Subject: Stacker for the end of our block lines

We build wet-cast concrete block lines and sell about 30 a year. At the end of each line people still stack the filled moulds by hand. We want a gantry stacker that lays a board, sets two moulds on it, repeats this up to eight layers, and moves the finished stack clear of the gantry for a forklift.

A full mould weighs 50 kg. It is 480 mm wide at the base, 740 long and 115 high. Its rim is 544 wide, with the underside 110 above the base. Moulds arrive two abreast with 92 between the rims, on rollers 685 ± 5 mm above the floor, up to 15 mm out of line. Boards are sealed plywood, 1,200 x 800 x 25 mm and 20 kg, set down in piles of up to twenty. Whatever lifts either load must be rated for 100 kg.

We need a layer every 40 s. The floor space is 6.0 m wide and 6.5 m deep, under a 4.0 m ceiling. The site forklift limits any single lift during erection to 500 kg. Supply is 380 V three-phase, with 7.85 kW for the motors, and air at 6 bar.

The hall is wet and full of cement dust, and the machine may stand in the rain for weeks before start-up. If power or air fails, no load may drop. Emergency stops on the machine follow ISO 13850; the fence and its stops are ours. The operator's side should hide the running gear and leave a smooth strip for our name.

We can pay 40,000 euros each, without the control cabinet. You are a steel fabrication shop with a small machine shop. We know that you can't machine a frame once it is welded, and that your cutting table takes sheets up to 2 m.

**Design reasoning**

**Two jobs over one stack**

Eight layers of two moulds and a board weigh 8 × (2 × 50 + 20) = 960 kg. The lifting gear only sees 100 kg at a time, so the floor conveyors carry the heavy case and the gantry the fast one.

One carriage with both tools is the cheapest layout. Per layer it makes four crossings of about 1.7 m. At 600 mm/s with a 0.4 m/s² ramp, each takes 1.7/0.6 + 1.5 = 4.3 s. Lowering some 700 mm, landing slowly, gripping or letting go and rising again takes about 10 s, four times per layer. That makes 57 s, over the 40 s allowed. I therefore use two carriages on one pair of runways: the left one brings boards, the other brings moulds. Only their time over the stack adds up: 4 × 4.3 + 2 × 10 = 37 s at the lowest layer, even if each waits until the other has left.

The lanes lie side by side: boards, stack, roller table. The carriages' ends set the pitch. Their buffers meet with the masts 1,445 apart, and a stop from full speed at 1 m/s² takes 180 mm. Board and stack lanes are 1,635 apart, which leaves 190. A photo switch on each carriage trips at 180, the buffers take what its delay adds, and the controller lets only one carriage over the stack.

The portal is welded from square tube, 100 mm for legs and runways. It splits into two side frames, two low ties and a top frame, joined by M16 bolts. Sleeves inside the tubes take the clamping force. Two laden carriages of up to 350 kg each bend a 100 x 100 x 6 runway by some 12 mm if I count its ends as hinged and leave out the rail. The floating heads described below absorb that.

**Crossing on wet rails**

A rack along each runway would give positive drive, but it needs a straight, machined seat along the whole travel, and we can't machine a welded frame. I use turned C45 wheels of 125 mm on flat bar. On a wet rail with a friction of 0.1, 350 kg gives 340 N of grip; the working ramp needs about 140 N. Two driven wheels would barely manage it, so a chain couples both axles. A draw-wire encoder reads the carriage's position even if a wheel slips.

A 1.5 kW motor with a 15:1 worm reducer is far more than the traverse needs. It is the same motor as on the lift, so all four axes share one spare, and the reducers differ only in ratio. The inverter holds the force to 300 N, 450 N at peak. Larger lift motors of 2.2 kW would bring the total to 9.25 kW, over the supply.

**Rack, brake and catch**

With 4 m of headroom a rigid mast fits, and I don't need a telescopic one. The mast is a 40 mm square C45 bar with module 4 teeth in one face and a size 35 profile rail on its back. A single gripped mould hangs 318 mm off centre: 500 N × 0.318 m = 160 Nm, or 0.8 kN at each of two guide blocks 198 mm apart.

The mast, clamp and load weigh about 200 kg, or 2.0 kN. The motor gives 10.2 Nm; through a 20:1 worm at about 73 % efficiency that is 150 Nm, and on a pinion of 36 mm radius 4.1 kN. The speed is π × 72 × 70/60 = 264 mm/s. If the mast presses on an obstacle, 4.1 kN exceeds the carriage's weight, so cam followers under the rails hold it down.

Gravity puts 2,000 × 0.036/20 = 3.6 Nm on the motor, and the spring brake holds 15 Nm. The brake can't help if a key or gear fails, so a spring-applied catch also enters the rack itself when its air is dumped. It guards a standing mast, not one that breaks loose in mid-stroke. The fence's gates must therefore stay locked until both masts stand still with the air off their catches.

The guide housing is laser-cut plate, bored and welded. Since it isn't machined afterwards, both guide blocks sit on one ground plate, and shims of 1 to 3 mm under it set the tooth backlash.

**Holding a mould by its rim**

Squeezing the pair from outside fails, because the 92 mm gap between the rims leaves nothing to press against. I carry the rims instead. Two bent side jaws close by 110 mm and put ledges 32 mm under the outer rims. In the gap, two comb jaws interleave; each pushes its fingers across and 18 mm under the far mould's rim. The side cylinders pull with 990 N and the centre ones push with about 410 N, so the side jaws reach their end of stroke and the centre ones stall against the rim. Graphite-bronze bushes on ground rods suit the cement dust. A 5/3 valve with pilot checks keeps the jaws shut without power or air.

Boards hang on four bellows cups. With 112 mm inside the lip, −0.6 bar gives 4 × 9,850 × 0.06 = 2.4 kN against 1 kN. A check valve keeps the vacuum.

Both heads hang in slotted sockets with 30 mm of float. On landing, the mast slides on and a flag covers a switch. That finds the top of any board pile (219 to 694 mm; the cups reach 198 to 1,398), but the last few centimetres must be driven slowly.

**A tonne of concrete on two chains**

Each floor lane has two 25.4 mm pitch chains on 40 x 40 x 4 tube. Half a stack, 4.7 kN over 800 mm, on a 1,400 span gives 1.18 kNm; divided by 5.9 cm³ that is 200 MPa. S235 leaves too little, so these rails are S355. The 0.55 kW gearmotors give 150 Nm at the head shaft, where a full stack takes about 92.

The table has eleven driven rollers at 196.5 pitch, so a 740 mould always rests on at least three. Their tops lie at 683.5. Guide bars with mitred ends lead in a mould that is up to 20 mm aside.

**Making it and putting it up**

At 30 a year nothing earns its own tooling. Frames are sawn tube and laser-cut plate, drilled in jigs, welded and painted. Shafts and wheels are turned. The two valve covers are printed in ASA. The fascia is three panels of 1,664 mm, since the cutting table stops at 2 m. An energy chain passes 5 mm behind them. A strip 500 mm wide, standing 298 above its upper screws, would yield 13 mm to a push of 100 N if it were 2 mm thick, and touch the chain. The panels are therefore 4 mm thick, which makes that 1.6 mm.

The side frames stand first, then ties, top frame and table. Each carriage is lowered complete with its mast, and its keepers with the cam followers go in from below. Heads, floor lanes, services and fascia follow. Leads and air hoses cross in one energy chain per carriage, and a conduit loop serves each head. Lane chains tighten by studs at the idlers. Tarpaulins cover the lift drives and table motor until start-up, and the table legs have drains.

**Against the email**

- Load of 100 kg at each head: met. The lift gives 4.1 kN against 2.0, the cups 2.4 against 1, and the clamp's 20 mm rods see at most 47 Nm from load and grip, or 60 MPa.
- Layer in 40 s: to be tested. To the 37 s calculated, moving out a full stack adds 2.1 m at 150 mm/s, or about 2 s per layer; the hooks named below aren't in that. The stack then stands 940 mm behind the portal's feet.
- Eight layers: to be tested, since swollen boards would use up the little room left. There are some 35 mm under the last pair of moulds as they cross the stack and 25 under the empty clamp as it leaves, less the runways' sag of up to 12. If wet boards measure over 26.6 mm, the mould lift needs a longer stroke; its rack is long enough, but the dog of its upper limit switch must then sit lower on it.
- Floor space: met, 5.35 x 5.68 m including cables and studs, on 6.0 x 6.5.
- Headroom: met in use, 3.55 m of 4.0 with the board mast at its overrun. Erection is tighter: a carriage swung in over the runways with its mast reaches 3.75 m, which leaves 250 mm for the lifting gear.
- Single lift: met; the table and top frame are heaviest, each under 350 kg of the 500 allowed.
- Roller height and misaligned moulds: met, 683.5 within 680 to 690, and 20 mm against 15.
- Motors: met, 4 × 1.5 + 2 × 0.55 + 0.75 = 7.85 kW, the whole supply.
- No dropped load: missed for the boards. Brakes, catches and check valves are there. How long the cups hold a worn board is to be tested. Trapped vacuum leaks away in the end, so the suction head also needs spring-closed hooks under the board's edges; their room beside the moulds and their time in the cycle have to be worked out. The model below still lacks these hooks, and the gate locks have to be agreed for the buyer's fence; both must be settled before it is released.
- Emergency stops: a two-channel button on each leg; the circuit is to be tested. Their order must still name ISO 13850 and a yellow box; the model's is red. The lane ends rely on the fence's stops.
- Rain, wet and dust: to be tested; the traverse and lane motors have only their own housings, as have the lift motors once uncovered, so the motors' orders must still name a protection class. The bare racks and profile rails still need a rust protection that stands cement dust.
- Operator's side: met. The wheels' flanges top out at 2,018, but the upper run of the mould carriage's energy chain at 2,094. The fascia therefore reaches 2,137, which leaves 43 mm for the chain's upward bow; the order allows it 30. The 298 mm above the screws are smooth for the name.
- Price: not costed; parts and hours have to be added up against the 40,000 euros before release. The shared motor and reducer size, flat-bar rails and unmachined weldments serve it.

Two weak spots remain. I have allowed 280 mm for the brake motors, and many makes are longer, so the order states the length, which narrows the choice. The chains run open in cement dust and need regular cleaning and oil.

design.py (build123d, millimetres) builds the pieces and their assembly, and ends with product, the parts list, where each made piece names the folder of its shop programs. Its other words: bodies: what moves as one, the first standing still; joins: how the copies of a body hold; joints: a tree, each at 0 in the pose drawn; stops: copies that meet at the end of a range; couples: gears, screws, belts and cables; cables: drawn only; order: each copy with the way it comes from, and how far; show: about six seconds of the product at work; stands: false if it is held, hung or bolted down; mounted: what a wall, door or bench holds; yearly: how many are made in a year; spec: the ratings, loads, sizes and flows of such a product; drives: what moves each axis; tools: tool points with their payload. Part 1 of 4:

FILE: design.py
"""Twin-mast gantry stacker for moulded concrete blocks.

A portal spans a board lane, a stack lane and a roller table. Two carriages run on it, each with a rack mast:
the left one carries a suction head for boards, the other a clamp for two moulds.
X runs along the beam, Y along the lanes, Z up; the origin lies on the floor under the portal's middle.
"""

import math
from collections import namedtuple

from build123d import *


X, Y, Z = Vector(1, 0, 0), Vector(0, 1, 0), Vector(0, 0, 1)
ORIGIN, CUT = ((0, 0, 0),), Mode.SUBTRACT
Section = namedtuple("Section", "w h wall")  # stock along X has w along Y, along Y w along Z, along Z w along X
Plate = namedtuple("Plate", "x y t")
Pillow = namedtuple("Pillow", "bore height length pitch width foot boss hole ring ring_ends")
Chain = namedtuple("Chain", "pitch roller inside outside height tooth")
Ring = namedtuple("Ring", "z x0 x1 y0 y1 skew", defaults=[0])


def both(size):
    return (-size, size)


def corners(a, b):
    return [(u, v) for u in both(a) for v in both(b)]


def polar(radius, degrees):
    return (radius * math.cos(math.radians(degrees)), radius * math.sin(math.radians(degrees)))


def pitch_radius(chain, teeth):
    return chain.pitch / 2 / math.sin(math.pi / teeth)


# Standard parts
COARSE = {5: 0.8, 6: 1, 8: 1.25, 10: 1.5, 12: 1.75, 16: 2}
TAP_DRILL = {5: 4.2, 6: 5, 8: 6.8, 10: 8.5, 12: 10.2, 16: 14}
CLEAR = {5: 5.5, 6: 6.6, 8: 9, 10: 11, 12: 13.5, 16: 18}
HEXAGON = {8: (13, 5.3, 6.8), 10: (16, 6.4, 8.4), 12: (18, 7.5, 10.8), 16: (24, 10, 14.8)}  # flats, head, nut
CAP_HEAD = {5: (8.5, 4), 6: (10, 5), 8: (13, 6), 10: (16, 8)}  # head, key
THICK_WASHER_T = 6  # DIN 7349
SUNK_HEAD = 2.24  # diameters, ISO 10642
WASHER = {6: (6.4, 1.6), 10: (10.5, 2), 12: (13, 2.5), 16: (17, 3)}  # bore, thickness
SHAFT_D, SHAFT_PLAY = 30, 0.02
KEY_W, KEY_H, KEY_SUNK, KEY_LENGTH, SPROCKET_KEY, LONG_KEY = 8, 7, 4, 32, 40, 80  # DIN 6885 A for a shaft of 30
KEY_TOP, KEYWAY_TOP = SHAFT_D / 2 + KEY_H - KEY_SUNK, 18.3
UCP206 = Pillow(30, 42.9, 165, 121, 48, 17, 82, 17, 42, (-16, 22))
UCP205 = Pillow(25, 36.5, 140, 105, 38, 15, 70, 13, 36, (-14, 20))
UCP204 = Pillow(20, 33.3, 127, 95, 38, 14, 64, 13, 31, (-13, 18))
INSERT_SCREW = 4.5  # from the long end of the inner ring
CHAIN_16B, CHAIN_08B = Chain(25.4, 15.88, 16, 36, 21, 15), Chain(12.7, 8.51, 7.8, 16, 11.8, 7)  # ISO 606
SWITCH_D, SWITCH_REACH, SWITCH_LENGTH = 18, 41, 65  # inductive switch M18 x 1: face to lock nut, overall
SHEET_T, PLEATS = 2.5, (0, 14, 3, 20, 6, 0, 16)

# What the machine is set for: moulds of 50 kg, two abreast, and boards of 20 kg
MOULD_BASE, MOULD_RIM, MOULD_RIM_Z, MOULD_GAP, MOULD_PLAY = 480, 544, 110, 92, 3  # widths, the rim's underside, between the rims
BOARD = Plate(1200, 800, 25)

# Portal
LEG, LEG_X, LEG_Y, TOP = Section(100, 100, 4), 2550, 700, 1860
FOOT, ANCHOR_PITCH, LEG_CAP = Plate(200, 200, 10), 150, Plate(96, 96, 4)
SPAN, DEPTH, BEAM_Z = 2 * LEG_X - LEG.w, 2 * LEG_Y - LEG.w, TOP - LEG.h / 2  # clear, between the legs
TIE, TIE_Z, SIDE_TIE_Z, STUB_X = Section(50, 50, 4), 105, 160, 820
TIE_TOP, TIE_BOTTOM, TIE_END = TIE_Z + TIE.h / 2, TIE_Z - TIE.h / 2, Plate(50, 50, 20)
CROSS_TIE = TIE._replace(wall=5)  # 185 MPa as a full stack passes over it
RUNWAY, RUNWAY_Y = Section(100, 100, 6), 410
RUNWAY_END, RUNWAY_BOLTS = Plate(100, 918, 10), (-310, -110, 110, 310)
CRUSH_D, CRUSH_WALL = 30, 6  # sleeves keep the bolts from crushing legs and end beams: 155 MPa under a washer at 70 kN
RAIL, RAIL_EDGE = Plate(4320, 40, 20), 345  # running rail, overhanging the runway's inner face
TRAY, TRAY_Y, TRAY_LENGTH = Section(70, 30, 3), 424, 4800
LINK, LINK_INSIDE, LINK_FLOOR, LINK_SCREW, LINK_BEND = Plate(40, 61, 23), 50, 5, 12, 100  # end link and bend radius of an energy chain
ENERGY_CHAIN = 1500  # between the end links; its bend stays clear of the wheel's hub, also on the buffer
LINK_PAD = Plate(50, 56, 8)
LINK_Z = TOP + TRAY.wall + LINK_PAD.t
BUFFER_POST, BUFFER_Y, BUFFER_Z = Plate(40, 110, 50), 277, 1783  # takes 6 kN from a laden carriage at full speed
BUFFER_D, BUFFER_LENGTH, BUFFER_STUD = 50, 45, 25
LANE_DOG, BOARD_TRAVEL, MOULD_TRAVEL = (70, 40, 20), [-120, 1800], [-120, 1900]
BEND_LEAD = (ENERGY_CHAIN - math.pi * LINK_BEND - (MOULD_TRAVEL[1] - MOULD_TRAVEL[0]) / 2) / 2 + LINK.x / 4  # from the moving end link to the bend, at its nearest
DOG_LEAD = 50  # a dog trips its limit switch this far ahead of the buffer
WIRE_EYE_BACK, WIRE_EYE_H = 35, 18  # eye for a draw wire on the end of a buffer post
FASCIA, FASCIA_Z, FASCIA_PITCH = Plate(1664, 350, 4), 1787, 1667  # hides the energy chain's upper run, and is stiff enough to stay off it
FASCIA_COLUMNS, FASCIA_ROWS = (-772, -484, -196, 92, 380, 668, 776), (15, 52)
FASCIA_PANELS = ((-FASCIA_PITCH, 1), (0, -1), (FASCIA_PITCH, -1))  # middle, and which way round it hangs
FASCIA_SCREWS = [(x + side * u, FASCIA_Z + v) for x, side in FASCIA_PANELS for u in FASCIA_COLUMNS for v in FASCIA_ROWS]
BOARD_LANE_X, STACK_LANE_X, TABLE_X = -1675, -40, 1668
BOARD_MAST_X, MOULD_MAST_X = -1755, -105

# Carriage: x and y from the middle of its rack, z from the floor
WHEEL_D, WHEEL_FLANGE_D, WHEEL_HUB_D = 125, 150, 56
WHEEL_FLANGE, WHEEL_RIM, WHEEL_WIDTH, WHEEL_SCREW = 10, 48, 70, 59  # from the flange's inner face
WHEEL_Y = RAIL_EDGE - 1 - WHEEL_FLANGE
AXLE_Z, AXLE_LENGTH, WHEEL_KEY = TOP + RAIL.t + WHEEL_D / 2, 2 * (WHEEL_Y + WHEEL_WIDTH + 2), WHEEL_Y + 51
DECK, DECK_X, DECK_Y, DECK_ENDS = Section(50, 40, 4), -80, 305, (-680, 300)  # the long ends meet the other carriage 55 before the motors overlap
DECK_TOP, DECK_MIDDLE, CROSS_X = AXLE_Z - UCP206.height, sum(DECK_ENDS) / 2, (-185, 215)
WHEELBASE, AXLE_TEETH, AXLE_CHAIN_Y, AXLE_HUB_D = 35 * CHAIN_08B.pitch, 16, 255, 50  # a chain couples the axles, so that all four wheels drive and brake
DRIVE_AXLE_X, IDLE_AXLE_X = DECK_X - WHEELBASE / 2, DECK_X + WHEELBASE / 2
PILLOW_BOLTS = [axle + x for axle in (DRIVE_AXLE_X, IDLE_AXLE_X) for x in both(UCP206.pitch / 2)]
NUT_PLATE, BRIDGE_WASHER = Plate(160, 36, 12), Plate(50, 30, 10)
KEEPER, KEEPER_Y, KEEPERS_X, KEEPER_BOLT = Plate(70, 60, 25), 312, (DRIVE_AXLE_X - 120, IDLE_AXLE_X + 120), 20
FOLLOWER_D, FOLLOWER_W, FOLLOWER_STUD, FOLLOWER_SHANK, FOLLOWER_PITCH = 26, 12, 23, 11, 1  # KR26: a shank of 10 h7, then M10 x 1
KEEPER_Z, FOLLOWER_Z = DECK_TOP - DECK.h - KEEPER.t / 2, TOP - 1.5 - FOLLOWER_D / 2
BUMPER, BUMPER_EYE = Plate(84, 56, 20), 24  # on the long ends, centred on the deck's top; the switch above it sees the other carriage
POST, POST_AT, POST_TOP, POST_CAP = Section(50, 50, 3), (CROSS_X[0], 200), 2282, Plate(100, 80, 12)
SHELF, SHELF_Y = Plate(270, 170, 8), -367
STAND, STAND_X, STAND_ENDS = Section(40, 40, 3), 110, (DECK_TOP + SHELF.t, LINK_Z + 2 * LINK_BEND - LINK_PAD.t)  # for the energy chain's moving end
SWITCH_PLATE, DOG_Z, LANE_SWITCHES = Plate(130, 190, 6), 1800, both(70)  # a limit switch for each end of the travel
DRAW_WIRE, DRAW_WIRE_DRUM, DRAW_WIRE_SCREWS = Plate(80, 80, 5), 64, ((-33, -33), (33, 33))  # reads the carriage's place to 1 mm, even if the wheels slip
DRAW_WIRE_Z = BUFFER_Z + DRAW_WIRE_DRUM / 2
SWITCH_X, SWITCH_PLATE_Z, STRIKER = -50, DOG_Z - 35 + SWITCH_PLATE.x / 2, Plate(44, 44, 6)
TRAVERSE_Y, TRAVERSE_RATIO, ARM_T, ARM_BEND, ARM_FOOT, ARM_BOLTS = -90, 15, 6, 8, 100, (42, 80)

# Worm reducer of size 075, and IEC 90 B5 brake motor; most makes of this motor are 30 to 90 longer
WORM_OFFSET, REDUCER_HALF, REDUCER_SIDE, REDUCER_INPUT = 75, 86, 56, 112.5
REDUCER_SPIGOT, REDUCER_SCREWS = 95, [polar(57.5, a) for a in (0, 180, 225, 315)]
FLANGE_D, FLANGE_T, FLANGE_SPIGOT, FLANGE_SCREWS = 200, 12, 130, [polar(82.5, a) for a in (45, 135, 225, 315)]
MOTOR_D, MOTOR_LENGTH, MOTOR_SHAFT, MOTOR_BOX = 176, 280, 24, ((60, 125), (-45, 45), (50, 140))

# Mast: a rack with a profile rail on its back; z from the rim of the head's socket
MODULE, PINION_TEETH, PRESSURE_ANGLE, BACKLASH, LIFT_RATIO = 4, 18, 20, 0.3, 20
TOOTH_PITCH, PINION_R = math.pi * MODULE, MODULE * PINION_TEETH / 2
RACK, RACK_ENDS, RACK_GAPS = 40, (-130, 1690), range(1, 131)
PITCH_LINE = MODULE - RACK / 2
MOULD_MAST_Z, MOULD_STROKE, BOARD_STROKE = 505, [0, 1200], [-200, 1000]
BOARD_MAST_Z = MOULD_MAST_Z + 23 * TOOTH_PITCH
PROFILE_W, PROFILE_H, PROFILE_ENDS, PROFILE_SCREWS, PROFILE_SINK = 34, 29, (35, 1685), range(45, 1646, 80), 12  # rail of size 35
GUIDE_W, GUIDE_H, GUIDE_LENGTH, GUIDE_SCREWS, GUIDE_THREAD = 70, 55, 112, corners(25, 25), 12  # block HGH35CA
MAST_STOP, STOP_Y, RACK_CORE_X = Plate(45, 90, 25), 25, 4  # 18 kN if the mast is driven onto its buffer at full speed
STOP_BOLT_Y, STOP_SCREW_Y = 5, -13  # the M16 then takes 51 of its 91 kN; the M6 keeps the stop from turning
MAST_BUFFER_D, MAST_BUFFER_LENGTH, MAST_BUFFER_STUD, MAST_BUFFER_Y = 40, 20, 20, 51
OVERRUN = 30  # from the stroke's end to the buffer: the limit switch trips after 2, and the brake needs 26 more
HANGERS, SLEEVE_D, SLEEVE_WALL, SLEEVE_LENGTH = (-25, -110), 16, 2.5, 6

# Guide housing, in the carriage's coordinates
PINION_X, PINION_Z, PINION_HUB, PINION_SCREW = PITCH_LINE - PINION_R, 1925, (56, 40), 30
GUIDE_Z, GUIDE_PLATE_T = (1910, 2108), 12
BLOCK_PLATE, SHIM = Plate(70, 280, 11.5), Plate(70, 74, 2)  # both blocks sit on one ground plate; shims of 1 to 3 square it and set the backlash
GUIDE_X = RACK / 2 + GUIDE_H + BLOCK_PLATE.t + SHIM.t
CHEEK_Y, CHEEK_T, CHEEK_BOTTOM, CHEEK_TOP = 60, 12, 1845, 2010
TOWER_TOP, STOP_SEAT = MOULD_MAST_Z + RACK_ENDS[1] - MAST_BUFFER_LENGTH - OVERRUN, Plate(40, 30, 20)
STOP_POST = Plate(40, 40, round(BOARD_MAST_Z + BOARD_STROKE[0] - MOULD_MAST_Z))  # raises the seat for the board mast, whose stroke ends higher
CHEEK_ENDS, CHEEK_BODY, CHEEK_SHOULDER = (CROSS_X[0] + 27, CROSS_X[1] - 27), (-132, 112), -108
CHEEK_HORN = [(-64, CHEEK_TOP), (-64, 2060), (-50, 2068), (-50, TOWER_TOP)]  # rises past the motor to the catch block
HOUSING_FOOT, HOUSING_FOOT_SHIFT, HOUSING_BOLT_Y = Plate(70, 144, 10), 10, 35
FLANGE_BEARING_PITCH, FLANGE_BEARING_SOLE, FLANGE_BEARING_FOOT, FLANGE_BEARING_HOLE = 117, 20, 13, 16  # UCFL206
PINION_SHAFT_ENDS, ENCODER_STUB, ENCODER_SCREW = (-190, 114), (12, 160), -6
PINION_SEATS = [(-CHEEK_Y - CHEEK_T - REDUCER_SIDE, LONG_KEY), (21, KEY_LENGTH)]
ENCODER_D, ENCODER_Y, ENCODER_LENGTH, ENCODER_ARM, PILLAR_D, PILLAR_WALL = 58, 127, 42, 62, 14, 3
LIMIT_SWITCH_Z, LIMIT_PAST = (2030, 2110), 7  # a dog faces its switch this far past the end of the stroke, and trips it 5 sooner
LIMIT_DOG_H, LIMIT_GAP = 8, 2.5  # a dog is a screw's head; the flush switches see it, but not the rack behind it
LIMIT_REACH = CHEEK_Y + CHEEK_T - RACK / 2 - LIMIT_DOG_H - LIMIT_GAP
LIMIT_DOGS = {name: (round(LIMIT_SWITCH_Z[0] - LIMIT_PAST - z - stroke[1]), round(LIMIT_SWITCH_Z[1] + LIMIT_PAST - z - stroke[0]))
              for name, z, stroke in (("mould", MOULD_MAST_Z, MOULD_STROKE), ("board", BOARD_MAST_Z, BOARD_STROKE))}

# Mast catch: it slides parallel to the loaded flank, so that the mast's weight can't press it out; x from its tip
# Its block is welded between both cheeks. The laden mast, dropped by one tooth, gives 33 kN: 60 MPa in the welds, 300 in the catch.
CATCH_Z, CATCH, CATCH_LENGTH, CATCH_STROKE = MOULD_MAST_Z + 126 * TOOTH_PITCH, 20, 60, 10
CATCH_LAND, CATCH_BEVEL, CATCH_PAST = 2, 60, 2.3  # the bevel yields up to a friction of 0.5; the tip stands this far past the pitch line
CATCH_IN, CATCH_UP = (way.rotate(Axis.Y, PRESSURE_ANGLE) for way in (X, Z))
CATCH_PLANE = Plane(Vector(PITCH_LINE, 0, CATCH_Z + TOOTH_PITCH / 4) + CATCH_IN * CATCH_PAST - CATCH_UP * (CATCH / 2 + BACKLASH), CATCH_IN, CATCH_UP)
CATCH_BLOCK_X, CATCH_BLOCK_H, CATCH_WAY, NIPPLE_X = (-73, -13), 40, 20.4, -35
CATCH_CYLINDER, CATCH_CYLINDER_SCREWS = 40, ((-14, -14), (14, 14))

# Rain sheets: they lie on the lift motor and on the mast's top while the machine stands, and are taken off before it runs
MOULD_SHEET = [Ring(2035, -432, 214, -325, 330), Ring(2130, -360, 192, -308, 316), Ring(2220, -280, 150, -290, 300, 0.08),
               Ring(2300, -232, 108, -262, 285, 0.15), Ring(PINION_Z + REDUCER_INPUT + MOTOR_LENGTH + SHEET_T, -190, 88, -225, 255, 0.15)]
MOULD_WINDOW = [(-120, 2000), (-110, 2160), (-20, 2185), (100, 2100), (110, 2000)]
BOARD_SHEET = [Ring(2035, -190, 425, -330, 370, 0.3), Ring(2205, -130, 325, -305, 340, 0.3), Ring(2325, -96, 245, -275, 325, 0.3),
               Ring(2415, -84, 120, -140, 200, 0.25), Ring(BOARD_MAST_Z + RACK_ENDS[1] + MAST_STOP.t + HEXAGON[16][1] + SHEET_T, -56, 32, -86, 40)]
BOARD_WINDOW = [(130, 2000), (180, 2200), (175, 2292), (260, 2285), (280, 2150), (380, 2000)]
SHEET_LIFT, SHEET_ASIDE = 550, Vector(-950, 2100)

# Socket that both heads hang by; z from its rim
SOCKET, SOCKET_CORNER, SOCKET_LENGTH, FLOAT, SLOT_W = Section(50, 50, 4.5), 9, 185, 30, 16.4  # seamless tube, EN 10210
SOCKET_BORE = SOCKET.w - 2 * SOCKET.wall  # its corners are broached out for the square rack, which leaves 2.6 of wall there
SOCKET_SLOTS = [z - (FLOAT + SLOT_W - SLEEVE_D) / 2 for z in HANGERS]
HEAD_FLANGE, HEAD_PLATE, HEAD_BOLTS = Plate(160, 160, 8), Plate(200, 240, 12), corners(60, 60)
HEAD_DROP = SOCKET_LENGTH + HEAD_FLANGE.t + HEAD_PLATE.t
FLAG, FLAG_TAIL = Plate(240, 78, 5), (40, 130)
TAB, TAB_Z, TAB_SLOT_X, TAB_Y = Plate(72, 66, 5), -95, 78, -16
VALVE_PLATE, COVER_H, COVER_WALL, COVER_SCREWS, COVER_NOTCH = Plate(200, 120, 8), 57, 2.5, ((-72, -32), (72, 32)), (44, 36)
VALVE, VALVE_SCREW_X = (110, 36, 40), 30  # under the cover

# Suction head; z from the floor
SPIDER, SPIDER_LENGTH, CUP_X, CUP_Y, HUB_Y = Section(50, 30, 2.5), 730, 355, 310, 95
SPIDER_TOP, BRACE_RUN = BOARD_MAST_Z - HEAD_DROP, CUP_X - SPIDER.w / 2 - HEAD_PLATE.x / 2
CUP_D, CUP_H, STEM_D, STEM_LENGTH, STEM_THREAD, FITTING_H = 120, 55, 16, 165, 90, 30
CUP_Z, EJECTOR_AT = 453, (205, -175)  # the cups' top

# Clamp head; z from the floor. A side jaw runs to the end of its stroke, where its ledge has pushed the mould's wall 2 inward.
# The far centre jaw stalls 4 short of its end, with its heels on the edge of the rim, which then lies 32 on the ledge and 18 on the fingers.
CLAMP_TUBE, CLAMP_TOP, CLAMP_BEAM_Y = Section(40, 40, 3), MOULD_MAST_Z - HEAD_DROP, 100
WEB_X, WEB_T, WEB_BOTTOM = (104, 445), 8, 200  # inner faces of the inner and outer webs
ROD_D, ROD_LENGTH, ROD_Y, ROD_Z, ROD_HOLE = 20, 1560, 275, 222, 20.5
JAW_X, JAW_Z, JAW_LENGTH, JAW_H, JAW_LEDGE, JAW_TIP, JAW_T, JAW_BEND = 740, 140, 910, 114, 74, 40, 5, 8
CENTRE_X, CENTRE_H, CENTRE_LIP, CENTRE_STROKE = 36, 112, 34, 30
FINGER, FINGERS_Y = Plate(2 * CENTRE_X, 40, JAW_T), range(-425, 376, 100)  # those of the two centre jaws interleave
HEEL, HEELS_Y = Plate(FINGER.x - JAW_T - 18, 12, 20), FINGERS_Y[1::2]  # bars on every second finger
CENTRE_TOP = JAW_Z + FINGER.t + CENTRE_H
PUSHER, PUSHER_LENGTH, PUSHER_Z, PUSHER_SCREWS, PUSHER_BORE, PUSHER_ROD_D = 44, 64, 228, corners(17, 17), 32, 12
PUSHER_OUT = WEB_X[0] - PUSHER_LENGTH - CENTRE_X
COLLAR_D, COLLAR_LENGTH = 34, 20
BUSH_D, BUSH_LENGTH, BUSH_FLANGE, BUSH_SEAT = 32, 42, Plate(42, 42, 8), 2.9  # bronze bush to the sizes of LMK20: the grip tilts each with 27 Nm, 5 MPa at its ends
BUSH_SCREWS = [polar(21.5, a) for a in (45, 135, 225, 315)]
CYLINDER, CYLINDER_LENGTH, CYLINDER_Z, CYLINDER_SCREWS, BORE, STROKE = 62, 150, 236, corners(24, 24), 50, 110
PISTON_ROD_D, PISTON_OUT, COUPLER_LENGTH, PULL_ROD_END = 20, 119, 36, 784
CHAIN_POST, CHAIN_POST_AT, VALVE_AT = Plate(30, 100, 6), (75, -112), (-205, -125)
HOSE_GUIDE, HOSE_GUIDE_AT = Plate(50, 70, 8), (100, -235)  # on the carriage; a head's conduit slides through its bush
HOSE_BUSH_D, HOSE_BUSH_PITCH, HOSE_BUSH_LENGTH, HOSE_NUT_H = 32, 1.5, 18, 7

# Floor lanes: x from the lane's middle; the drive lies toward -y, and the board lane is turned half round
GAUGE, BOARD_LANE_END, STACK_LANE_END = 375, 2585, 2940  # half the gauge; the end feet
LANE_RAIL, LANE_START, STRIP = Section(40, 40, 4), -780, (12, 6)
CLEAT, CLEAT_PAD, CLEAT_X = Plate(40, 50, 6), Plate(34, 36, 12), GAUGE - LANE_RAIL.w / 2 - 20
EYE_TAB = Plate(50, 40, 6)  # carries a switch that looks up at the boards
EYE_X, EYE_Z = GAUGE - (LANE_RAIL.w + EYE_TAB.x) / 2, 148
BOARD_EYE, STACK_EYE = (-EYE_X, -BOARD.y / 2), (EYE_X, STACK_LANE_END - 400)
LANE_TIE_Y, LANE_STUB_X = 1750, 240
FORK, FORK_LAP, TAKE_UP, IDLER_BACK = Plate(260, 72, 6), 60, 40, 110
FORK_PACKER = Plate(70, 30, 5)  # the fork is 50 wide inside; a chain's spring link needs 47
FORK_GAP = LANE_RAIL.w + 2 * FORK_PACKER.t
END_FOOT, END_TOE, END_BEND = Plate(116, 180, 6), 70, 8
IDLER_AXLE_D, IDLER_AXLE_LENGTH, STUD_X = 20, 118, 45
IDLER_BEARING = UCP204._replace(ring_ends=both(FORK_GAP / 2 - 0.2))
BASE, BASE_X, BASE_ENDS, BASE_HOLE = Section(80, 45, 6), 292, (-1330, -760), 25
BASE_TUBE, BASE_TUBES_Y = Section(60, 60, 3), (-1298, -995)
HEAD_SHAFT_Y, HEAD_SHAFT_Z, HEAD_SHAFT_D, HEAD_SHAFT_END = -860, BASE.w + UCP206.height, 40, 386
LANE_TEETH, PRIMARY_TEETH, HUB_D, HUB_END, HUB_SCREW, PRIMARY_X = 15, 13, 60, 32.5, 20, -262
HEAD_SHAFT_HUBS = ((PRIMARY_X, 1), (-GAUGE, 1), (GAUGE, -1))  # each sprocket, and the way its hub points
HEAD_SHAFT_SEATS = [(x + side * 12, SPROCKET_KEY) for x, side in HEAD_SHAFT_HUBS]  # 140 MPa on a key at the drive's peak

# Cycloidal gearmotor: its shaft leaves the nose at z = 0, and its feet lie toward -X
GEAR_HEIGHT, GEAR_FOOT, GEAR_FEET_Z, GEAR_BOLTS, GEAR_RING_D = 100, 15, -115, corners(45, 75), 168
GEAR_BOX = ((-5, 75), (-122, -60), (-270, -192))
MOTOR_PLATE, LANE_MOTOR_X, LANE_MOTOR_Y = Plate(160, 330, 15), -225, -1121
MOTOR_SLIDE = 30  # slots in the plate, to tension the chain
LANE_MOTOR_Z = BASE_TUBE.h + MOTOR_PLATE.t + GEAR_HEIGHT

# Roller table: x from its middle
TABLE_LEG, TABLE_LEG_X, TABLE_LEGS_Y, TABLE_FOOT = Section(60, 60, 3), 720, (-570, 1480), Plate(130, 70, 6)
DRAIN_D, DRAIN_Z = 8, 10  # in the back of each leg, just above its foot's weld
TABLE_SIDE, TABLE_SIDE_X, TABLE_TOP = Section(80, 45, 6), 700, 612
TABLE_BEAM, TABLE_BEAM_LENGTH, TABLE_TIE_Z = Section(40, 80, 3), 1430, 137
TABLE_UNDER = TABLE_TOP - TABLE_SIDE.w
ROLLER_D, ROLLER_WALL, ROLLER_LENGTH, ROLLER_PITCH, ROLLER_DISC_T, ROLLER_DISC_X = 70, 3, 1300, 196.5, 8, 632  # the pitch suits loops of 46 links
ROLLERS_Y, ROLLER_Z, ROLLER_BEARING_X = [-490 + k * ROLLER_PITCH for k in range(11)], TABLE_TOP + UCP205.height, 722
TABLE_ENDS = (ROLLERS_Y[0] - 70, ROLLERS_Y[-1] + 70)
TABLE_BEAMS_Y = (TABLE_ENDS[0] - TABLE_BEAM.w / 2, TABLE_ENDS[1] + TABLE_BEAM.w / 2)
ROLLER_SHAFT_LENGTH, ROLLER_FLAT, ROLLER_FLAT_LENGTH = 1484, 11, 16
ROLLER_TEETH, TABLE_TEETH, CHAIN_ROWS, ROLLER_HUB_D = 15, 19, (686, 660), 42
ROLLER_SPROCKET_X = sum(CHAIN_ROWS) / 2
BEARER, TABLE_MOTOR_X, EYE_SEAT = Section(65, 30, 5), 652, 106
BEARER_TOP = TABLE_TIE_Z + TIE.h / 2 + BEARER.h
TABLE_MOTOR_Y, TABLE_MOTOR_Z = -307, BEARER_TOP + MOTOR_PLATE.t + GEAR_HEIGHT
TABLE_SHEET = [Ring(-75, -432, -75, -128, 145), Ring(30, -445, -70, -125, 150), Ring(85, -432, -72, -100, 138), Ring(EYE_SEAT + SHEET_T, -385, -82, -60, 70)]
STOP_TUBE, STOP_TUBE_Y, STOP_TUBE_LENGTH, STOP_TUBE_Z = Section(60, 40, 3), -435, 330, 635
STOP_BRACKET, END_STOP, END_STOP_Y, END_STOP_SCREW = Plate(240, 70, 6), Plate(1510, 45, 20), -395, 12
STOP_BRACKET_Z = STOP_TUBE_Z + (STOP_TUBE.w + STOP_BRACKET.y) / 2
GUIDE_BAR, GUIDE_BAR_Z, GUIDE_BAR_END, GUIDE_MIDDLE, GUIDE_LINKS_Y = Section(20, 20, 2), 700, 1720, 50, (450, 1450)
GUIDE_BARS_X = [GUIDE_MIDDLE + x + u for x, u in corners((MOULD_GAP + MOULD_RIM) / 2, (MOULD_BASE + GUIDE_BAR.w) / 2 + MOULD_PLAY)]
GUIDE_MITRE, GUIDE_TAIL_D, GUIDE_TAIL_LENGTH = 60, 12, 100  # the bars' mitred ends lead a mould in from 20 aside; rods stand out past the end stop
GUIDE_SOLE, GUIDE_PAD, GUIDE_SOLE_BOLTS = Plate(1280, 30, 6), Plate(60, 30, 12), (-450, 50, 550)
GUIDE_STUB_ENDS = (TABLE_TOP + GUIDE_PAD.t + GUIDE_SOLE.t, GUIDE_BAR_Z - GUIDE_BAR.w / 2)
MARKER, MARKERS_Y, MARKER_Z = Plate(30, 160, 6), (0, 200, 1530), 680
MOULD_EYE = (42, 16)  # a switch in each stop bracket sees its mould within 20 of the end stop
MOULD_SENSORS = [Vector(x, END_STOP_Y + MOULD_EYE[0], STOP_BRACKET_Z + MOULD_EYE[1]) for x in both(END_STOP.x / 2 + STOP_BRACKET.t)]

# Services: terminal box on the right front leg, air unit on the right rear leg; a stop button on the back of each leg
MAIN_BOX, MAIN_BOX_Z, MAIN_BOX_SCREW, BOX_PLATE = (180, 340, 100), 1690, 182, Plate(70, 420, 8)
BOX_PLATE_DROP, EARTH_DROP = 15, 212  # below the middle of the box
SERVICE_PLATE, SERVICE_SCREW, AIR_UNIT_Z, STOP_BUTTON_Z, STOP_BUTTON_OUT, LUG_T = Plate(60, 130, 8), 52, 1550, 1250, 12, 5
EARTH_LUG_T, EARTH_LUG_LENGTH, EARTH_BARREL_D, LOCK_WASHER_T = 1, 20, 6, 0.7
EARTH_SCREW = Vector(LEG_X, -LEG_Y - LEG.h / 2 - BOX_PLATE.t, MAIN_BOX_Z - EARTH_DROP)
CARRIAGE_BOX, CARRIAGE_BOX_SCREW = (150, 120, 100), 72


# ---------------------------------------------------------------- features that many pieces share


def at(point=(0, 0, 0), z=Z, x=None):
    """The place whose own Z points along z and whose own X along x (upward, if left out)."""
    return Location(Plane(point, x_dir=x if x is not None else X if abs(z.Z) > 0.9 else Z, z_dir=z))


def outline(points):
    """A polygon, whichever way round its points are given."""
    points = list(points)
    area = sum(a[0] * b[1] - b[0] * a[1] for a, b in zip(points, points[1:] + points[:1]))
    return Face(Wire.make_polygon(points if area > 0 else points[::-1]))


def mirrored(half):
    """The points of an outline that is symmetric about its Y axis, from those on the right."""
    return [*half, *((-x, y) for x, y in reversed(half))]


def corner_radius(tube):
    return tube.wall + 1


def box_section(tube, plane=Plane.XY, corner=None):
    corner = corner or corner_radius(tube)
    with BuildSketch(plane) as section:
        RectangleRounded(tube.w, tube.h, corner)
        RectangleRounded(tube.w - 2 * tube.wall, tube.h - 2 * tube.wall, corner - tube.wall, mode=CUT)
    return section.sketch


def channel_section(channel):
    """The back lies on the X axis, and the flanges point to +Y."""
    with BuildSketch() as section:
        Rectangle(channel.w, channel.h, align=(Align.CENTER, Align.MIN))
        with Locations((0, channel.wall)):
            Rectangle(channel.w - 2 * channel.wall, channel.h, align=(Align.CENTER, Align.MIN), mode=CUT)
    return section.sketch


def block(xs, ys, zs, mode=Mode.ADD):
    with Locations(tuple(sum(span) / 2 for span in (xs, ys, zs))):
        Box(*(abs(span[1] - span[0]) for span in (xs, ys, zs)), mode=mode)


def boss(d, start, end, way=Z, points=ORIGIN, mode=Mode.ADD):
    with Locations(*(at(Vector(p) + way * ((start + end) / 2), way) for p in points)):
        Cylinder(d / 2, abs(end - start), mode=mode)


def holes(d, points, way=Z, depth=None):
    """Holes from the points along way; without a depth they go right through."""
    boss(d, 0 if depth else -300, depth or 300, way, points, CUT)


def blind_threads(d, points, way, depth, fine=None):
    """Tapped to depth, drilled three pitches further, ending in the drill's point."""
    core, bottom = d - fine if fine else TAP_DRILL[d], depth + 3 * (fine or COARSE[d])
    holes(d, points, way, depth)
    holes(core, points, way, bottom)
    with Locations(*(at(Vector(p) + way * bottom, way) for p in points)):
        Cone(core / 2, 0, 0.3 * core, align=(Align.CENTER, Align.CENTER, Align.MIN), mode=CUT)


def turned(profile, mode=Mode.ADD):
    """Revolves (radius, z) points about Z."""
    revolve(Plane.XZ * outline(profile), Axis.Z, mode=mode)


def keyed_bore():
    holes(SHAFT_D, ORIGIN)
    block((0, KEYWAY_TOP), both(KEY_W / 2), both(300), CUT)


def key_seats(seats):
    """Seats (z, length) on the +X side of a shaft along Z."""
    with BuildSketch(Plane.YZ.offset(SHAFT_D / 2 - KEY_SUNK)) as slots:
        for z, length in seats:
            with Locations((0, z)):
                SlotOverall(length, KEY_W, rotation=90)
    extrude(slots.sketch, KEY_H, mode=CUT)


def sawn_tube(tube, length, plane=Plane.XY):
    with BuildPart() as piece:
        extrude(box_section(tube, plane), length / 2, both=True)
    return piece.part


def sawn_pipe(d, wall, length):
    with BuildPart() as piece:
        with BuildSketch():
            Circle(d / 2)
            Circle(d / 2 - wall, mode=CUT)
        extrude(amount=length / 2, both=True)
    return piece.part


def sawn_bar(x, y, z):
    with BuildPart() as piece:
        Box(x, y, z)
    return piece.part


def cut_plate(plate, drilled=(), corner=2):
    """A rectangle on z = 0 with holes (diameter, points)."""
    with BuildPart() as piece:
        with BuildSketch():
            RectangleRounded(plate.x, plate.y, corner)
            for d, points in drilled:
                with Locations(*points):
                    Circle(d / 2, mode=CUT)
        extrude(amount=plate.t)
    return piece.part


def bent_angle(foot, upright, span, t, radius):
    """Plate bent once about X: the foot (x, y) lies on z = 0, the upright (x, z) stands on y = 0."""
    extrude(outline(foot), t)
    extrude(Plane.XZ * outline(upright), t, dir=Y)
    with BuildSketch(Plane.YZ.offset(span[0])) as bend:
        with Locations((radius + t, radius + t)):
            Circle(radius + t)
            Circle(radius, mode=CUT)
        Rectangle(radius + t, radius + t, align=Align.MIN, mode=Mode.INTERSECT)
    extrude(bend.sketch, span[1] - span[0])


def hexagon(flats, start, end):
    with BuildSketch(Plane.XY.offset(start)) as section:
        RegularPolygon(flats / 2, 6, major_radius=False)
    return section.sketch, end - start


def pleated(rings, inset=0.0):
    """Sections of a draped sheet: full ovals whose pleats wander sideways and die out toward the top."""
    count, sections = 4 * len(PLEATS), []
    for level, ring in enumerate(rings):
        points = []
        for k in range(count):
            c, s = polar(1, (k + 0.3 * level) * 360 / count)
            full, pleat = (c**4 + s**4) ** -0.25, PLEATS[k % len(PLEATS)] * (1 - level / len(rings)) - inset
            y = (ring.y0 + ring.y1) / 2 + s * full * ((ring.y1 - ring.y0) / 2 + pleat)
            points.append(((ring.x0 + ring.x1) / 2 + c * full * ((ring.x1 - ring.x0) / 2 + pleat) - ring.skew * y, y))
        sections.append(Plane.XY.offset(ring.z) * outline(points))
    return sections


def draped(rings):
    """A sheet hung over a drive."""
    loft(pleated(rings), ruled=True)
    with BuildPart(mode=Mode.PRIVATE) as room:
        loft(pleated(rings, SHEET_T), ruled=True)
        block(both(900), both(900), (rings[-1].z - SHEET_T, rings[-1].z + 1), CUT)
    add(room.part, mode=CUT)


# ---------------------------------------------------------------- standard parts


def shank(d, length):
    turned([(0, 0), (d / 2, 0), (d / 2, 0.6 - length), (d / 2 - 0.6, -length), (0, -length)])


def make_bolt(d, length):
    with BuildPart() as bolt:
        extrude(*hexagon(HEXAGON[d][0], 0, HEXAGON[d][1]))
        shank(d, length)
    return bolt.part


def make_cap_screw(d, length):
    with BuildPart() as screw:
        boss(CAP_HEAD[d][0], 0, d)
        shank(d, length)
        extrude(*hexagon(CAP_HEAD[d][1], 0.45 * d, d), mode=CUT)
    return screw.part


def make_button_screw(d, length):
    with BuildPart() as screw:
        turned([(0, 0), (0.875 * d, 0), (0.875 * d, 0.08 * d), (0.79 * d, 0.22 * d), (0.42 * d, 0.55 * d), (0, 0.55 * d)])
        shank(d, length)
        extrude(*hexagon(d * 2 / 3, 0.2 * d, d), mode=CUT)
    return screw.part


def make_sunk_screw(d, length):
    with BuildPart() as screw:
        turned([(0, 0), (SUNK_HEAD * d / 2, 0), (0, -SUNK_HEAD * d / 2)])
        shank(d, length)
        extrude(*hexagon(d * 2 / 3, -0.45 * d, 0), mode=CUT)
    return screw.part


def make_set_screw(d, length):
    with BuildPart() as screw:
        shank(d, length)
        extrude(*hexagon(d / 2, -0.4 * d, 0), mode=CUT)
    return screw.part


def make_stud(d, length):
    with BuildPart() as stud:
        shank(d, length)
    return stud.part


def plain_nut(d, flats, height):
    with BuildPart() as nut:
        extrude(*hexagon(flats, 0, height))
        holes(d, ORIGIN)
    return nut.part


def make_nut(d):
    return plain_nut(d, HEXAGON[d][0], HEXAGON[d][2])


def make_lock_nut(d):
    flats, _, height = HEXAGON[d]
    with BuildPart() as nut:
        add(make_nut(d))
        turned([(d / 2, height), (0.47 * flats, height), (0.4 * flats, height + 0.3 * d), (d / 2, height + 0.3 * d)])
    return nut.part


def make_washer(d):
    with BuildPart() as washer:
        boss(min(2 * d, 30), 0, WASHER[d][1])
        holes(WASHER[d][0], ORIGIN)
    return washer.part


def make_thick_washer():
    """It bridges the slot in a pillow block's foot."""
    with BuildPart() as washer:
        boss(30, 0, THICK_WASHER_T)
        holes(WASHER[12][0], ORIGIN)
    return washer.part


def make_key(length=KEY_LENGTH):
    """It lies on the +X side of a shaft along Z."""
    with BuildPart() as key:
        with BuildSketch(Plane.YZ.offset(SHAFT_D / 2 - KEY_SUNK)):
            SlotOverall(length, KEY_W, rotation=90)
        extrude(amount=KEY_H)
    return key.part


def make_sprocket_key():
    return make_key(SPROCKET_KEY)


def make_long_key():
    return make_key(LONG_KEY)


def ball_track(size, play=0.0, mode=Mode.ADD):
    """An inner ring with its row of balls as a ridge; with play, its room in the housing."""
    boss(size.ring + 2 * play, *(both(size.width) if play else size.ring_ends), mode=mode)
    boss(size.ring + 12 + play, *both(5 + play / 2), mode=mode)


def pillow_block(size):
    """The shaft runs along Z, and the foot lies toward -X."""
    sole = -size.height
    with BuildPart() as housing:
        with BuildSketch(Plane.YZ.offset(sole)):
            RectangleRounded(size.length, size.width, size.width / 4)
        extrude(amount=size.foot)
        with BuildSketch():
            Circle(size.boss / 2)
            Rectangle(size.height, size.boss, align=(Align.MAX, Align.CENTER))
        extrude(amount=0.27 * size.width, both=True)
        boss(7, 0, size.boss / 2 + 9, Vector(*polar(1, -45)))  # grease nipple
        ball_track(size, 0.06, CUT)
        with BuildSketch(Plane.YZ.offset(sole)):
            with GridLocations(size.pitch, 0, 2, 1):
                SlotCenterToCenter(4, size.hole)
        extrude(amount=size.foot, mode=CUT)
    return housing.part


def bearing_insert(size, set_screw=True):
    with BuildPart() as ring:
        ball_track(size)
        holes(size.bore, ORIGIN)
        if set_screw:
            holes(6, [(0, 0, size.ring_ends[1] - INSERT_SCREW)], X, size.ring)
    return ring.part


def make_pillow_block():
    return pillow_block(UCP206)


def make_pillow_insert():
    return bearing_insert(UCP206)


def sprocket_teeth(chain, teeth, z=0):
    r, seat = pitch_radius(chain, teeth), chain.roller / 2 + 0.02
    with BuildSketch(Plane.XY.offset(z)) as wheel:
        Circle(r + 0.4 * chain.roller)
        with PolarLocations(r, teeth):
            Circle(seat, mode=CUT)
            Polygon((-seat / 2, -0.8 * seat), (seat, -1.7 * seat), (seat, 1.7 * seat), (-seat / 2, 0.8 * seat), align=None, mode=CUT)
    extrude(wheel.sketch, chain.tooth / 2, both=True)


def keyed_sprocket(chain, teeth, hub_d, hub_end):
    with BuildPart() as sprocket:
        sprocket_teeth(chain, teeth)
        boss(hub_d, 0, hub_end)
        keyed_bore()
        holes(8, [(0, 0, HUB_SCREW)], X, hub_d)
    return sprocket.part


def strands(wheels, grow=0.0):
    """The straight runs (start, end) round wheels (x, y, radius) that are listed anticlockwise."""
    runs = []
    for (x0, y0, r0), (x1, y1, r1) in zip(wheels, wheels[1:] + wheels[:1]):
        turn = math.atan2(y1 - y0, x1 - x0) - math.acos((r0 - r1) / math.hypot(x1 - x0, y1 - y0))
        out = Vector(math.cos(turn), math.sin(turn))
        runs.append((Vector(x0, y0) + out * (r0 + grow), Vector(x1, y1) + out * (r1 + grow)))
    return runs


def wrapped(wheels, grow):
    runs, edges = strands(wheels, grow), []
    for (a, b), (c, _) in zip(runs, runs[1:] + runs[:1]):
        edges += [Edge.make_line(a, b), Edge.make_tangent_arc(b, b - a, c)]
    return Face(Wire(edges))


def roller_chain(chain, sprockets):
    """A closed chain in the XY plane round (x, y, teeth)."""
    wheels = [(x, y, pitch_radius(chain, teeth)) for x, y, teeth in sprockets]
    inner, outer = wrapped(wheels, -chain.height / 2), wrapped(wheels, chain.height / 2)
    free = [a + (b - a).normalized() * (k * chain.pitch) for a, b in strands(wheels) for k in range(1, int((b - a).length / chain.pitch))]
    rollers = [p for p in free if all((p - Vector(x, y)).length > r + chain.roller for x, y, r in wheels)]
    slack = wrapped(wheels, -1)
    for (x, y, r), (_, _, teeth) in zip(wheels, sprockets):
        seats = [Vector(x, y) + polar(r, 90 + k * 360 / teeth) for k in range(teeth)]
        rollers += [p for p in seats if not slack.is_inside(p)]
    with BuildPart() as loop:
        for z in (chain.inside / 2, -chain.outside / 2):
            with BuildSketch(Plane.XY.offset(z)):
                add(outer)
                add(inner, mode=CUT)
            extrude(amount=(chain.outside - chain.inside) / 2, dir=Z)
        boss(chain.roller, *both(chain.inside / 2 + 1), points=rollers)
    return loop.part


def make_proximity_switch(reach=SWITCH_REACH):
    """The lock nut bears on z = 0, and the face looks to -Z."""
    with BuildPart() as switch:
        boss(SWITCH_D, -reach, SWITCH_LENGTH - reach)
        extrude(*hexagon(24, 0, 4))
    return switch.part


def make_lift_limit_switch():
    return make_proximity_switch(LIMIT_REACH)


def make_photo_switch():
    return make_proximity_switch()


# ---------------------------------------------------------------- portal


def make_foot_plate():
    return cut_plate(FOOT, [(CLEAR[16], corners(ANCHOR_PITCH / 2, ANCHOR_PITCH / 2))], corner=5)


def make_leg():
    with BuildPart() as leg:
        extrude(box_section(LEG), TOP - FOOT.t)
        holes(CRUSH_D, [(0, 0, TIE_Z - FOOT.t)], X)
    return leg.part


def make_leg_cap():
    return cut_plate(LEG_CAP)


def make_end_beam():
    with BuildPart() as beam:
        extrude(box_section(LEG, Plane.ZX), DEPTH / 2, both=True)
        holes(CRUSH_D, [(0, y, 0) for y in RUNWAY_BOLTS], X)
    return beam.part


def make_crush_sleeve():
    return sawn_pipe(CRUSH_D, CRUSH_WALL, LEG.w)


def make_side_tie():
    return sawn_tube(TIE, DEPTH, Plane.ZX)


def make_cross_tie():
    return sawn_tube(CROSS_TIE, SPAN - 2 * TIE_END.t, Plane.YZ)


def make_cleat_pad():
    return cut_plate(CLEAT_PAD, [(8, [(0, 0)])])


def make_tie_end():
    return cut_plate(TIE_END, [(16, [(0, 0)])], corner=5)


def make_stub_foot():
    return sawn_tube(TIE, TIE_BOTTOM)


def make_rear_runway():
    return sawn_tube(RUNWAY, SPAN - 2 * RUNWAY_END.t, Plane.YZ)


def make_front_runway():
    with BuildPart() as runway:
        add(make_rear_runway())
        holes(6, [(x, -RUNWAY.w / 2, z - BEAM_Z) for x, z in FASCIA_SCREWS], Y, RUNWAY.wall)
    return runway.part


def make_runway_end_plate():
    return cut_plate(RUNWAY_END, [(CLEAR[16], [(0, y) for y in RUNWAY_BOLTS])])


def make_running_rail():
    return sawn_bar(*RAIL)


def make_cable_tray():
    with BuildPart() as tray:
        extrude(channel_section(TRAY), TRAY_LENGTH / 2, both=True)
    return tray.part


def make_buffer_post():
    with BuildPart() as post:
        Box(*BUFFER_POST, align=(Align.CENTER, Align.CENTER, Align.MAX))
        blind_threads(10, [(0, RUNWAY_Y - (RUNWAY.w + BUFFER_POST.y) / 2 - BUFFER_Y, 0)], -Z, BUFFER_STUD + 3)
        blind_threads(6, [(0, BUFFER_POST.y / 2, -WIRE_EYE_BACK)], -Y, 15)
    return post.part


def make_eye_bolt():
    with BuildPart() as bolt:
        boss(20, 0, 6)
        boss(28, *both(3), Y, [(0, 0, WIRE_EYE_H)])
        holes(16, [(0, 0, WIRE_EYE_H)], Y)
        shank(6, 13)
    return bolt.part


def make_link_pad():
    return cut_plate(LINK_PAD, [(6, [(0, y) for y in both(LINK_SCREW)])])


def make_energy_chain_end():
    """The end link; the links between the two ends are left off"""
    with BuildPart() as link:
        block(both(LINK.x / 2), both(LINK.y / 2), (0, LINK.t))
        block(both(LINK.x / 2), both(LINK_INSIDE / 2), (LINK_FLOOR, LINK.t), CUT)
        holes(8, [(-LINK.x / 4, 0, LINK.t / 2)], Y)  # pivot of the next link
        with Locations(*((0, y, LINK_FLOOR) for y in both(LINK_SCREW))):
            CounterSinkHole(CLEAR[6] / 2, SUNK_HEAD * 6 / 2, LINK_FLOOR, 90)
    return link.part


def make_buffer():
    with BuildPart() as buffer:
        boss(BUFFER_D, 0, BUFFER_LENGTH)
        fillet(buffer.edges().sort_by(Axis.Z)[-1], 6)
        shank(10, BUFFER_STUD)
    return buffer.part


def make_lane_dog():
    return sawn_bar(*LANE_DOG)


def make_fascia_panel():
    return cut_plate(FASCIA, [(7, [(u, v - FASCIA.y / 2) for u in FASCIA_COLUMNS for v in FASCIA_ROWS])], corner=1)


# ---------------------------------------------------------------- carriage


def make_carriage_side():
    with BuildPart() as side:
        extrude(box_section(DECK, Plane.YZ), DECK_ENDS[1] - DECK_MIDDLE, both=True)
        holes(CLEAR[12], [(x - DECK_MIDDLE, 0, 0) for x in PILLOW_BOLTS])
        holes(CLEAR[10], [(x + u - DECK_MIDDLE, 0, 0) for x in KEEPERS_X for u in both(KEEPER_BOLT)])
    return side.part


def make_nut_plate():
    """Welded under the carriage side, it takes the bolts of a pillow block."""
    return cut_plate(NUT_PLATE, [(12, [(x, 0) for x in both(UCP206.pitch / 2)])])


def make_bumper_plate():
    return cut_plate(BUMPER, [(10, [(-DECK.h / 2, 0)])])


def make_striker_plate():
    return cut_plate(BUMPER, [(SWITCH_D, [(BUMPER_EYE, 0)])])


def make_chain_stand():
    return sawn_tube(STAND, STAND_ENDS[1] - STAND_ENDS[0])


def make_hose_guide():
    return cut_plate(HOSE_GUIDE, [(HOSE_BUSH_D + 0.5, [(0, HOSE_GUIDE_AT[1] + DECK_Y - (DECK.w + HOSE_GUIDE.y) / 2)])])


def make_hose_bush():
    r = HOSE_BUSH_D / 2
    with BuildPart() as bush:
        turned([(r, 0), (20, 0), (20, 5), (15, 5), (12.5, 1), (12.5, 4 - HOSE_BUSH_LENGTH), (14.5, -HOSE_BUSH_LENGTH), (r, -HOSE_BUSH_LENGTH)])
    return bush.part


def make_hose_bush_nut():
    return plain_nut(HOSE_BUSH_D, 41, HOSE_NUT_H)


def make_carriage_cross_member():
    """Its own X lies across the carriage."""
    bolts = [*both(HOUSING_BOLT_Y), *(TRAVERSE_Y - REDUCER_SIDE - y for y in ARM_BOLTS)]
    with BuildPart() as member:
        extrude(box_section(DECK, Plane.YZ), DECK_Y - DECK.w / 2, both=True)
        holes(CLEAR[10], [(y, 0, 0) for y in bolts])
    return member.part


def make_bridge_washer():
    """It leads a nut's force into both side walls of a tube."""
    return cut_plate(BRIDGE_WASHER, [(CLEAR[10], [(0, 0)])])


def make_post():
    return sawn_tube(POST, POST_TOP - DECK_TOP)


def make_post_cap():
    return cut_plate(POST_CAP, [(10, [(0, 0)])], corner=15)


def make_box_shelf():
    return cut_plate(SHELF, [(6, [(0, y) for y in both(CARRIAGE_BOX_SCREW)])])


def make_switch_plate():
    switches = [(DOG_Z - SWITCH_PLATE_Z, x) for x in LANE_SWITCHES]
    return cut_plate(SWITCH_PLATE, [(SWITCH_D, switches), (6, [(DRAW_WIRE_Z - SWITCH_PLATE_Z + u, v) for u, v in DRAW_WIRE_SCREWS])])


def make_draw_wire_encoder():
    with BuildPart() as encoder:
        add(cut_plate(DRAW_WIRE, [(CLEAR[6], DRAW_WIRE_SCREWS)]))
        boss(DRAW_WIRE_DRUM + 12, 0, 52)
        boss(ENCODER_D, 52, 52 + ENCODER_LENGTH)
    return encoder.part


def make_striker_pad():
    return cut_plate(STRIKER)


def wheel_profile():
    flange, tread, hub = WHEEL_FLANGE_D / 2, WHEEL_D / 2, WHEEL_HUB_D / 2
    return [(flange - 1, 0), (flange, 1), (flange, WHEEL_FLANGE - 2), (flange - 2, WHEEL_FLANGE), (tread, WHEEL_FLANGE),
            (tread, WHEEL_RIM - 1), (tread - 1, WHEEL_RIM), (hub, WHEEL_RIM), (hub, WHEEL_WIDTH - 1), (hub - 1, WHEEL_WIDTH)]


def hub_bore(start, end):
    """A bore for the shaft, with a lead-in at each end, from end back to start."""
    r = SHAFT_D / 2
    return [(r + 1, end), (r, end - 1), (r, start + 1), (r + 1, start)]


def make_wheel():
    with BuildPart() as wheel:
        turned(wheel_profile() + hub_bore(0, WHEEL_WIDTH))
        keyed_bore()
        holes(8, [(0, 0, WHEEL_SCREW)], X, WHEEL_HUB_D)
    return wheel.part


def pin_profile(d, length, edge=1):
    return [(0, -length / 2), (d / 2 - edge, -length / 2), (d / 2, edge - length / 2), (d / 2, length / 2 - edge), (d / 2 - edge, length / 2), (0, length / 2)]


AXLE_SEATS = [(-WHEEL_KEY, KEY_LENGTH), (TRAVERSE_Y, LONG_KEY), (AXLE_CHAIN_Y - 12, KEY_LENGTH), (WHEEL_KEY, KEY_LENGTH)]


def make_axle():
    with BuildPart() as axle:
        turned(pin_profile(SHAFT_D - SHAFT_PLAY, AXLE_LENGTH))
        key_seats(AXLE_SEATS)
    return axle.part


def make_axle_sprocket():
    return keyed_sprocket(CHAIN_08B, AXLE_TEETH, AXLE_HUB_D, HUB_END - 3)


def make_axle_chain():
    return roller_chain(CHAIN_08B, [(x, 0, AXLE_TEETH) for x in both(WHEELBASE / 2)])

def make_keeper_bar():
    """It carries an anti-lift roller under the rail; the mouth of that hole is reamed 10 H7 for the roller's shank."""
    with BuildPart() as keeper:
        Box(*KEEPER)
        holes(10, [(x, DECK_Y - KEEPER_Y, 0) for x in both(KEEPER_BOLT)])
        blind_threads(10, [(0, KEEPER.y / 2, FOLLOWER_Z - KEEPER_Z)], -Y, FOLLOWER_STUD + 3, FOLLOWER_PITCH)
    return keeper.part


def make_cam_follower():
    with BuildPart() as follower:
        boss(17.5, 0, FOLLOWER_W + 1.2)
        boss(FOLLOWER_D, 0.6, FOLLOWER_W + 0.6)
        shank(10, FOLLOWER_STUD)
        extrude(*hexagon(5, 8, FOLLOWER_W + 2), mode=CUT)
    return follower.part


def make_torque_arm():
    """Its own X runs from the cross member toward the drive axle."""
    reach, rise, root, half = CROSS_X[0] - DRIVE_AXLE_X, AXLE_Z - DECK_TOP, ARM_T + ARM_BEND, DECK.w / 2
    foot = [(-half, root), (half, root), (half, ARM_FOOT), (-half, ARM_FOOT)]
    upright = [(-half, root), (half, root), (half, rise - 13), (reach + 73, rise - 13), (reach + 73, rise + 32),
               (reach + 32, rise + 73), (reach - 32, rise + 73), (-half, rise + 10)]
    with BuildPart() as arm:
        bent_angle(foot, upright, both(half), ARM_T, ARM_BEND)
        holes(CLEAR[10], [(0, y, 0) for y in ARM_BOLTS])
        holes(REDUCER_SPIGOT + 1, [(reach, 0, rise)], Y)
        holes(CLEAR[8], [(reach + u, 0, rise - v) for u, v in REDUCER_SCREWS], Y)
    return arm.part


def make_reducer_case():
    """The output runs along Z; the worm lies toward +Y, and its flange looks to +X."""
    worm = [(0, WORM_OFFSET, 0)]
    with BuildPart() as case:
        with BuildSketch():
            with Locations((0, 16.5)):
                RectangleRounded(2 * REDUCER_HALF, 205, 14)
        extrude(amount=46, both=True)
        for z in range(-30, 31, 12):  # cooling grooves
            block(both(70), (113, 120), (z - 3, z + 3), CUT)
            block((-87, -80), (-70, 40), (z - 3, z + 3), CUT)
        boss(140, *both(REDUCER_SIDE))
        boss(REDUCER_SPIGOT - 0.05, *both(REDUCER_SIDE + 3))
        boss(84, 0, REDUCER_INPUT, X, worm)
        boss(FLANGE_D, REDUCER_INPUT - 13, REDUCER_INPUT, X, worm)
        boss(FLANGE_SPIGOT, REDUCER_INPUT - 4, REDUCER_INPUT, X, worm, CUT)
        holes(10, [(REDUCER_INPUT, WORM_OFFSET + u, v) for u, v in FLANGE_SCREWS], -X, 13)
        holes(8, [(u, v, REDUCER_SIDE) for u, v in REDUCER_SCREWS], -Z, 20)
        boss(132, *both(22), mode=CUT)  # oil bath
        boss(80.06, *both(44.03), mode=CUT)  # output bearings
        holes(50.2, ORIGIN)
        boss(52.06, -76.03, 76.03, X, worm, CUT)
        boss(40.2, 0, REDUCER_INPUT, X, worm, CUT)
    return case.part


def make_worm_wheel():
    with BuildPart() as wheel:
        boss(50, *both(REDUCER_SIDE + 4))
        boss(120, *both(14))
        for side in both(1):
            boss(80, 28 * side, 44 * side)  # bearings 6010
        keyed_bore()
    return wheel.part


def make_worm():
    axis = [(0, WORM_OFFSET, 0)]
    with BuildPart() as worm:
        boss(29, -76, 50, X, axis)
        boss(40, 50, REDUCER_INPUT - 5, X, axis)
        for side in both(1):
            boss(52, 61 * side, 76 * side, X, axis)  # bearings
        boss(MOTOR_SHAFT, REDUCER_INPUT - 52, REDUCER_INPUT, X, axis, CUT)
        block((REDUCER_INPUT - 52, REDUCER_INPUT), (WORM_OFFSET - 4, WORM_OFFSET + 4), (-15.3, 0), CUT)
    return worm.part


def make_brake_motor():
    """The flange lies on z = 0, with the shaft toward -Z."""
    r = MOTOR_D / 2
    with BuildPart() as motor:
        turned([(12.55, -3.5), (FLANGE_SPIGOT / 2 - 0.02, -3.5), (FLANGE_SPIGOT / 2 - 0.02, 0), (FLANGE_D / 2, 0), (FLANGE_D / 2, FLANGE_T), (52, FLANGE_T),
                (52, 30), (70, 40), (70, 185), (r, 190), (r, MOTOR_LENGTH - 22), (r - 18, MOTOR_LENGTH), (12.55, MOTOR_LENGTH)])
        with BuildSketch(Plane.XY.offset(42)):
            with PolarLocations(r - 16, 4):
                with GridLocations(0, 12, 1, 7):
                    Rectangle(28, 3)
            Circle(r - 1, mode=Mode.INTERSECT)
        extrude(amount=138)  # fins
        block(*MOTOR_BOX)
        holes(CLEAR[10], [(u, v, 0) for u, v in FLANGE_SCREWS], Z, FLANGE_T)
        for d, start, end in ((52.06, 19.97, 35), (81, 45, 170), (52.06, 175, 190.03), (104, 205, 217), (154, 240, MOTOR_LENGTH - 14)):
            boss(d, start, end, mode=CUT)  # bearing, rotor, bearing, brake disc, fan
        holes(14, [(*polar(50, a), MOTOR_LENGTH) for a in range(0, 360, 30)], -Z, 15)  # air inlet
    return motor.part


def make_motor_rotor():
    with BuildPart() as rotor:
        boss(MOTOR_SHAFT, -50, 0)
        block((0, 15), both(4), (-45, -8))
        for d, start, end in ((25, 0, 260), (52, 20, 34.97), (80, 55, 160), (52, 175.03, 190), (100, 206, 216), (146, 246, 260)):
            boss(d, start, end)
    return rotor.part


def rain_sheet(rings, window):
    with BuildPart() as sheet:
        draped(rings)
        extrude(Plane.XZ.offset(150) * outline(window), 300, mode=CUT)
    return sheet.part


def make_mould_rain_sheet():
    return rain_sheet(MOULD_SHEET, MOULD_WINDOW)


def make_board_rain_sheet():
    return rain_sheet(BOARD_SHEET, BOARD_WINDOW)


# ---------------------------------------------------------------- mast and lift


def gap_half_width(x):
    return TOOTH_PITCH / 4 - (x - PITCH_LINE) * math.tan(math.radians(PRESSURE_ANGLE))


def make_mast_rack():
    mouth, root = -RACK / 2 - 0.5, PITCH_LINE + 1.25 * MODULE
    with BuildPart() as rack:
        block(both(RACK / 2), both(RACK / 2), RACK_ENDS)
        blind_threads(8, [(RACK / 2, 0, z) for z in PROFILE_SCREWS], -X, 16)
        blind_threads(8, [(RACK_CORE_X, RACK / 2, z) for dogs in LIMIT_DOGS.values() for z in dogs], -Y, 19)
        blind_threads(16, [(RACK_CORE_X, STOP_BOLT_Y, RACK_ENDS[1])], -Z, 24)
        blind_threads(6, [(RACK_CORE_X, STOP_SCREW_Y, RACK_ENDS[1])], -Z, 12)
        holes(CLEAR[10], [(0, 0, z) for z in HANGERS], Y)
        with BuildSketch(Plane.XZ):
            with Locations(*((0, k * TOOTH_PITCH) for k in RACK_GAPS)):
                add(outline([(mouth, -gap_half_width(mouth)), (root, -gap_half_width(root)), (root, gap_half_width(root)), (mouth, gap_half_width(mouth))]))
        extrude(amount=RACK, both=True, mode=CUT)
    return rack.part


def profile_section(play=0.0):
    half, top = PROFILE_W / 2 + play, PROFILE_H + play
    return outline((h, w) for w, h in mirrored([(half, 0), (half, 9), (half - 5, 13), (half - 5, 18 - play), (half, 22 - play), (half, top - 3), (half - 3, top)]))


def make_profile_rail():
    points = [(PROFILE_H, 0, z) for z in PROFILE_SCREWS]
    with BuildPart() as rail:
        extrude(Plane.XY.offset(PROFILE_ENDS[0]) * profile_section(), PROFILE_ENDS[1] - PROFILE_ENDS[0])
        holes(CLEAR[8], points, X)
        holes(14, points, -X, PROFILE_SINK)
    return rail.part
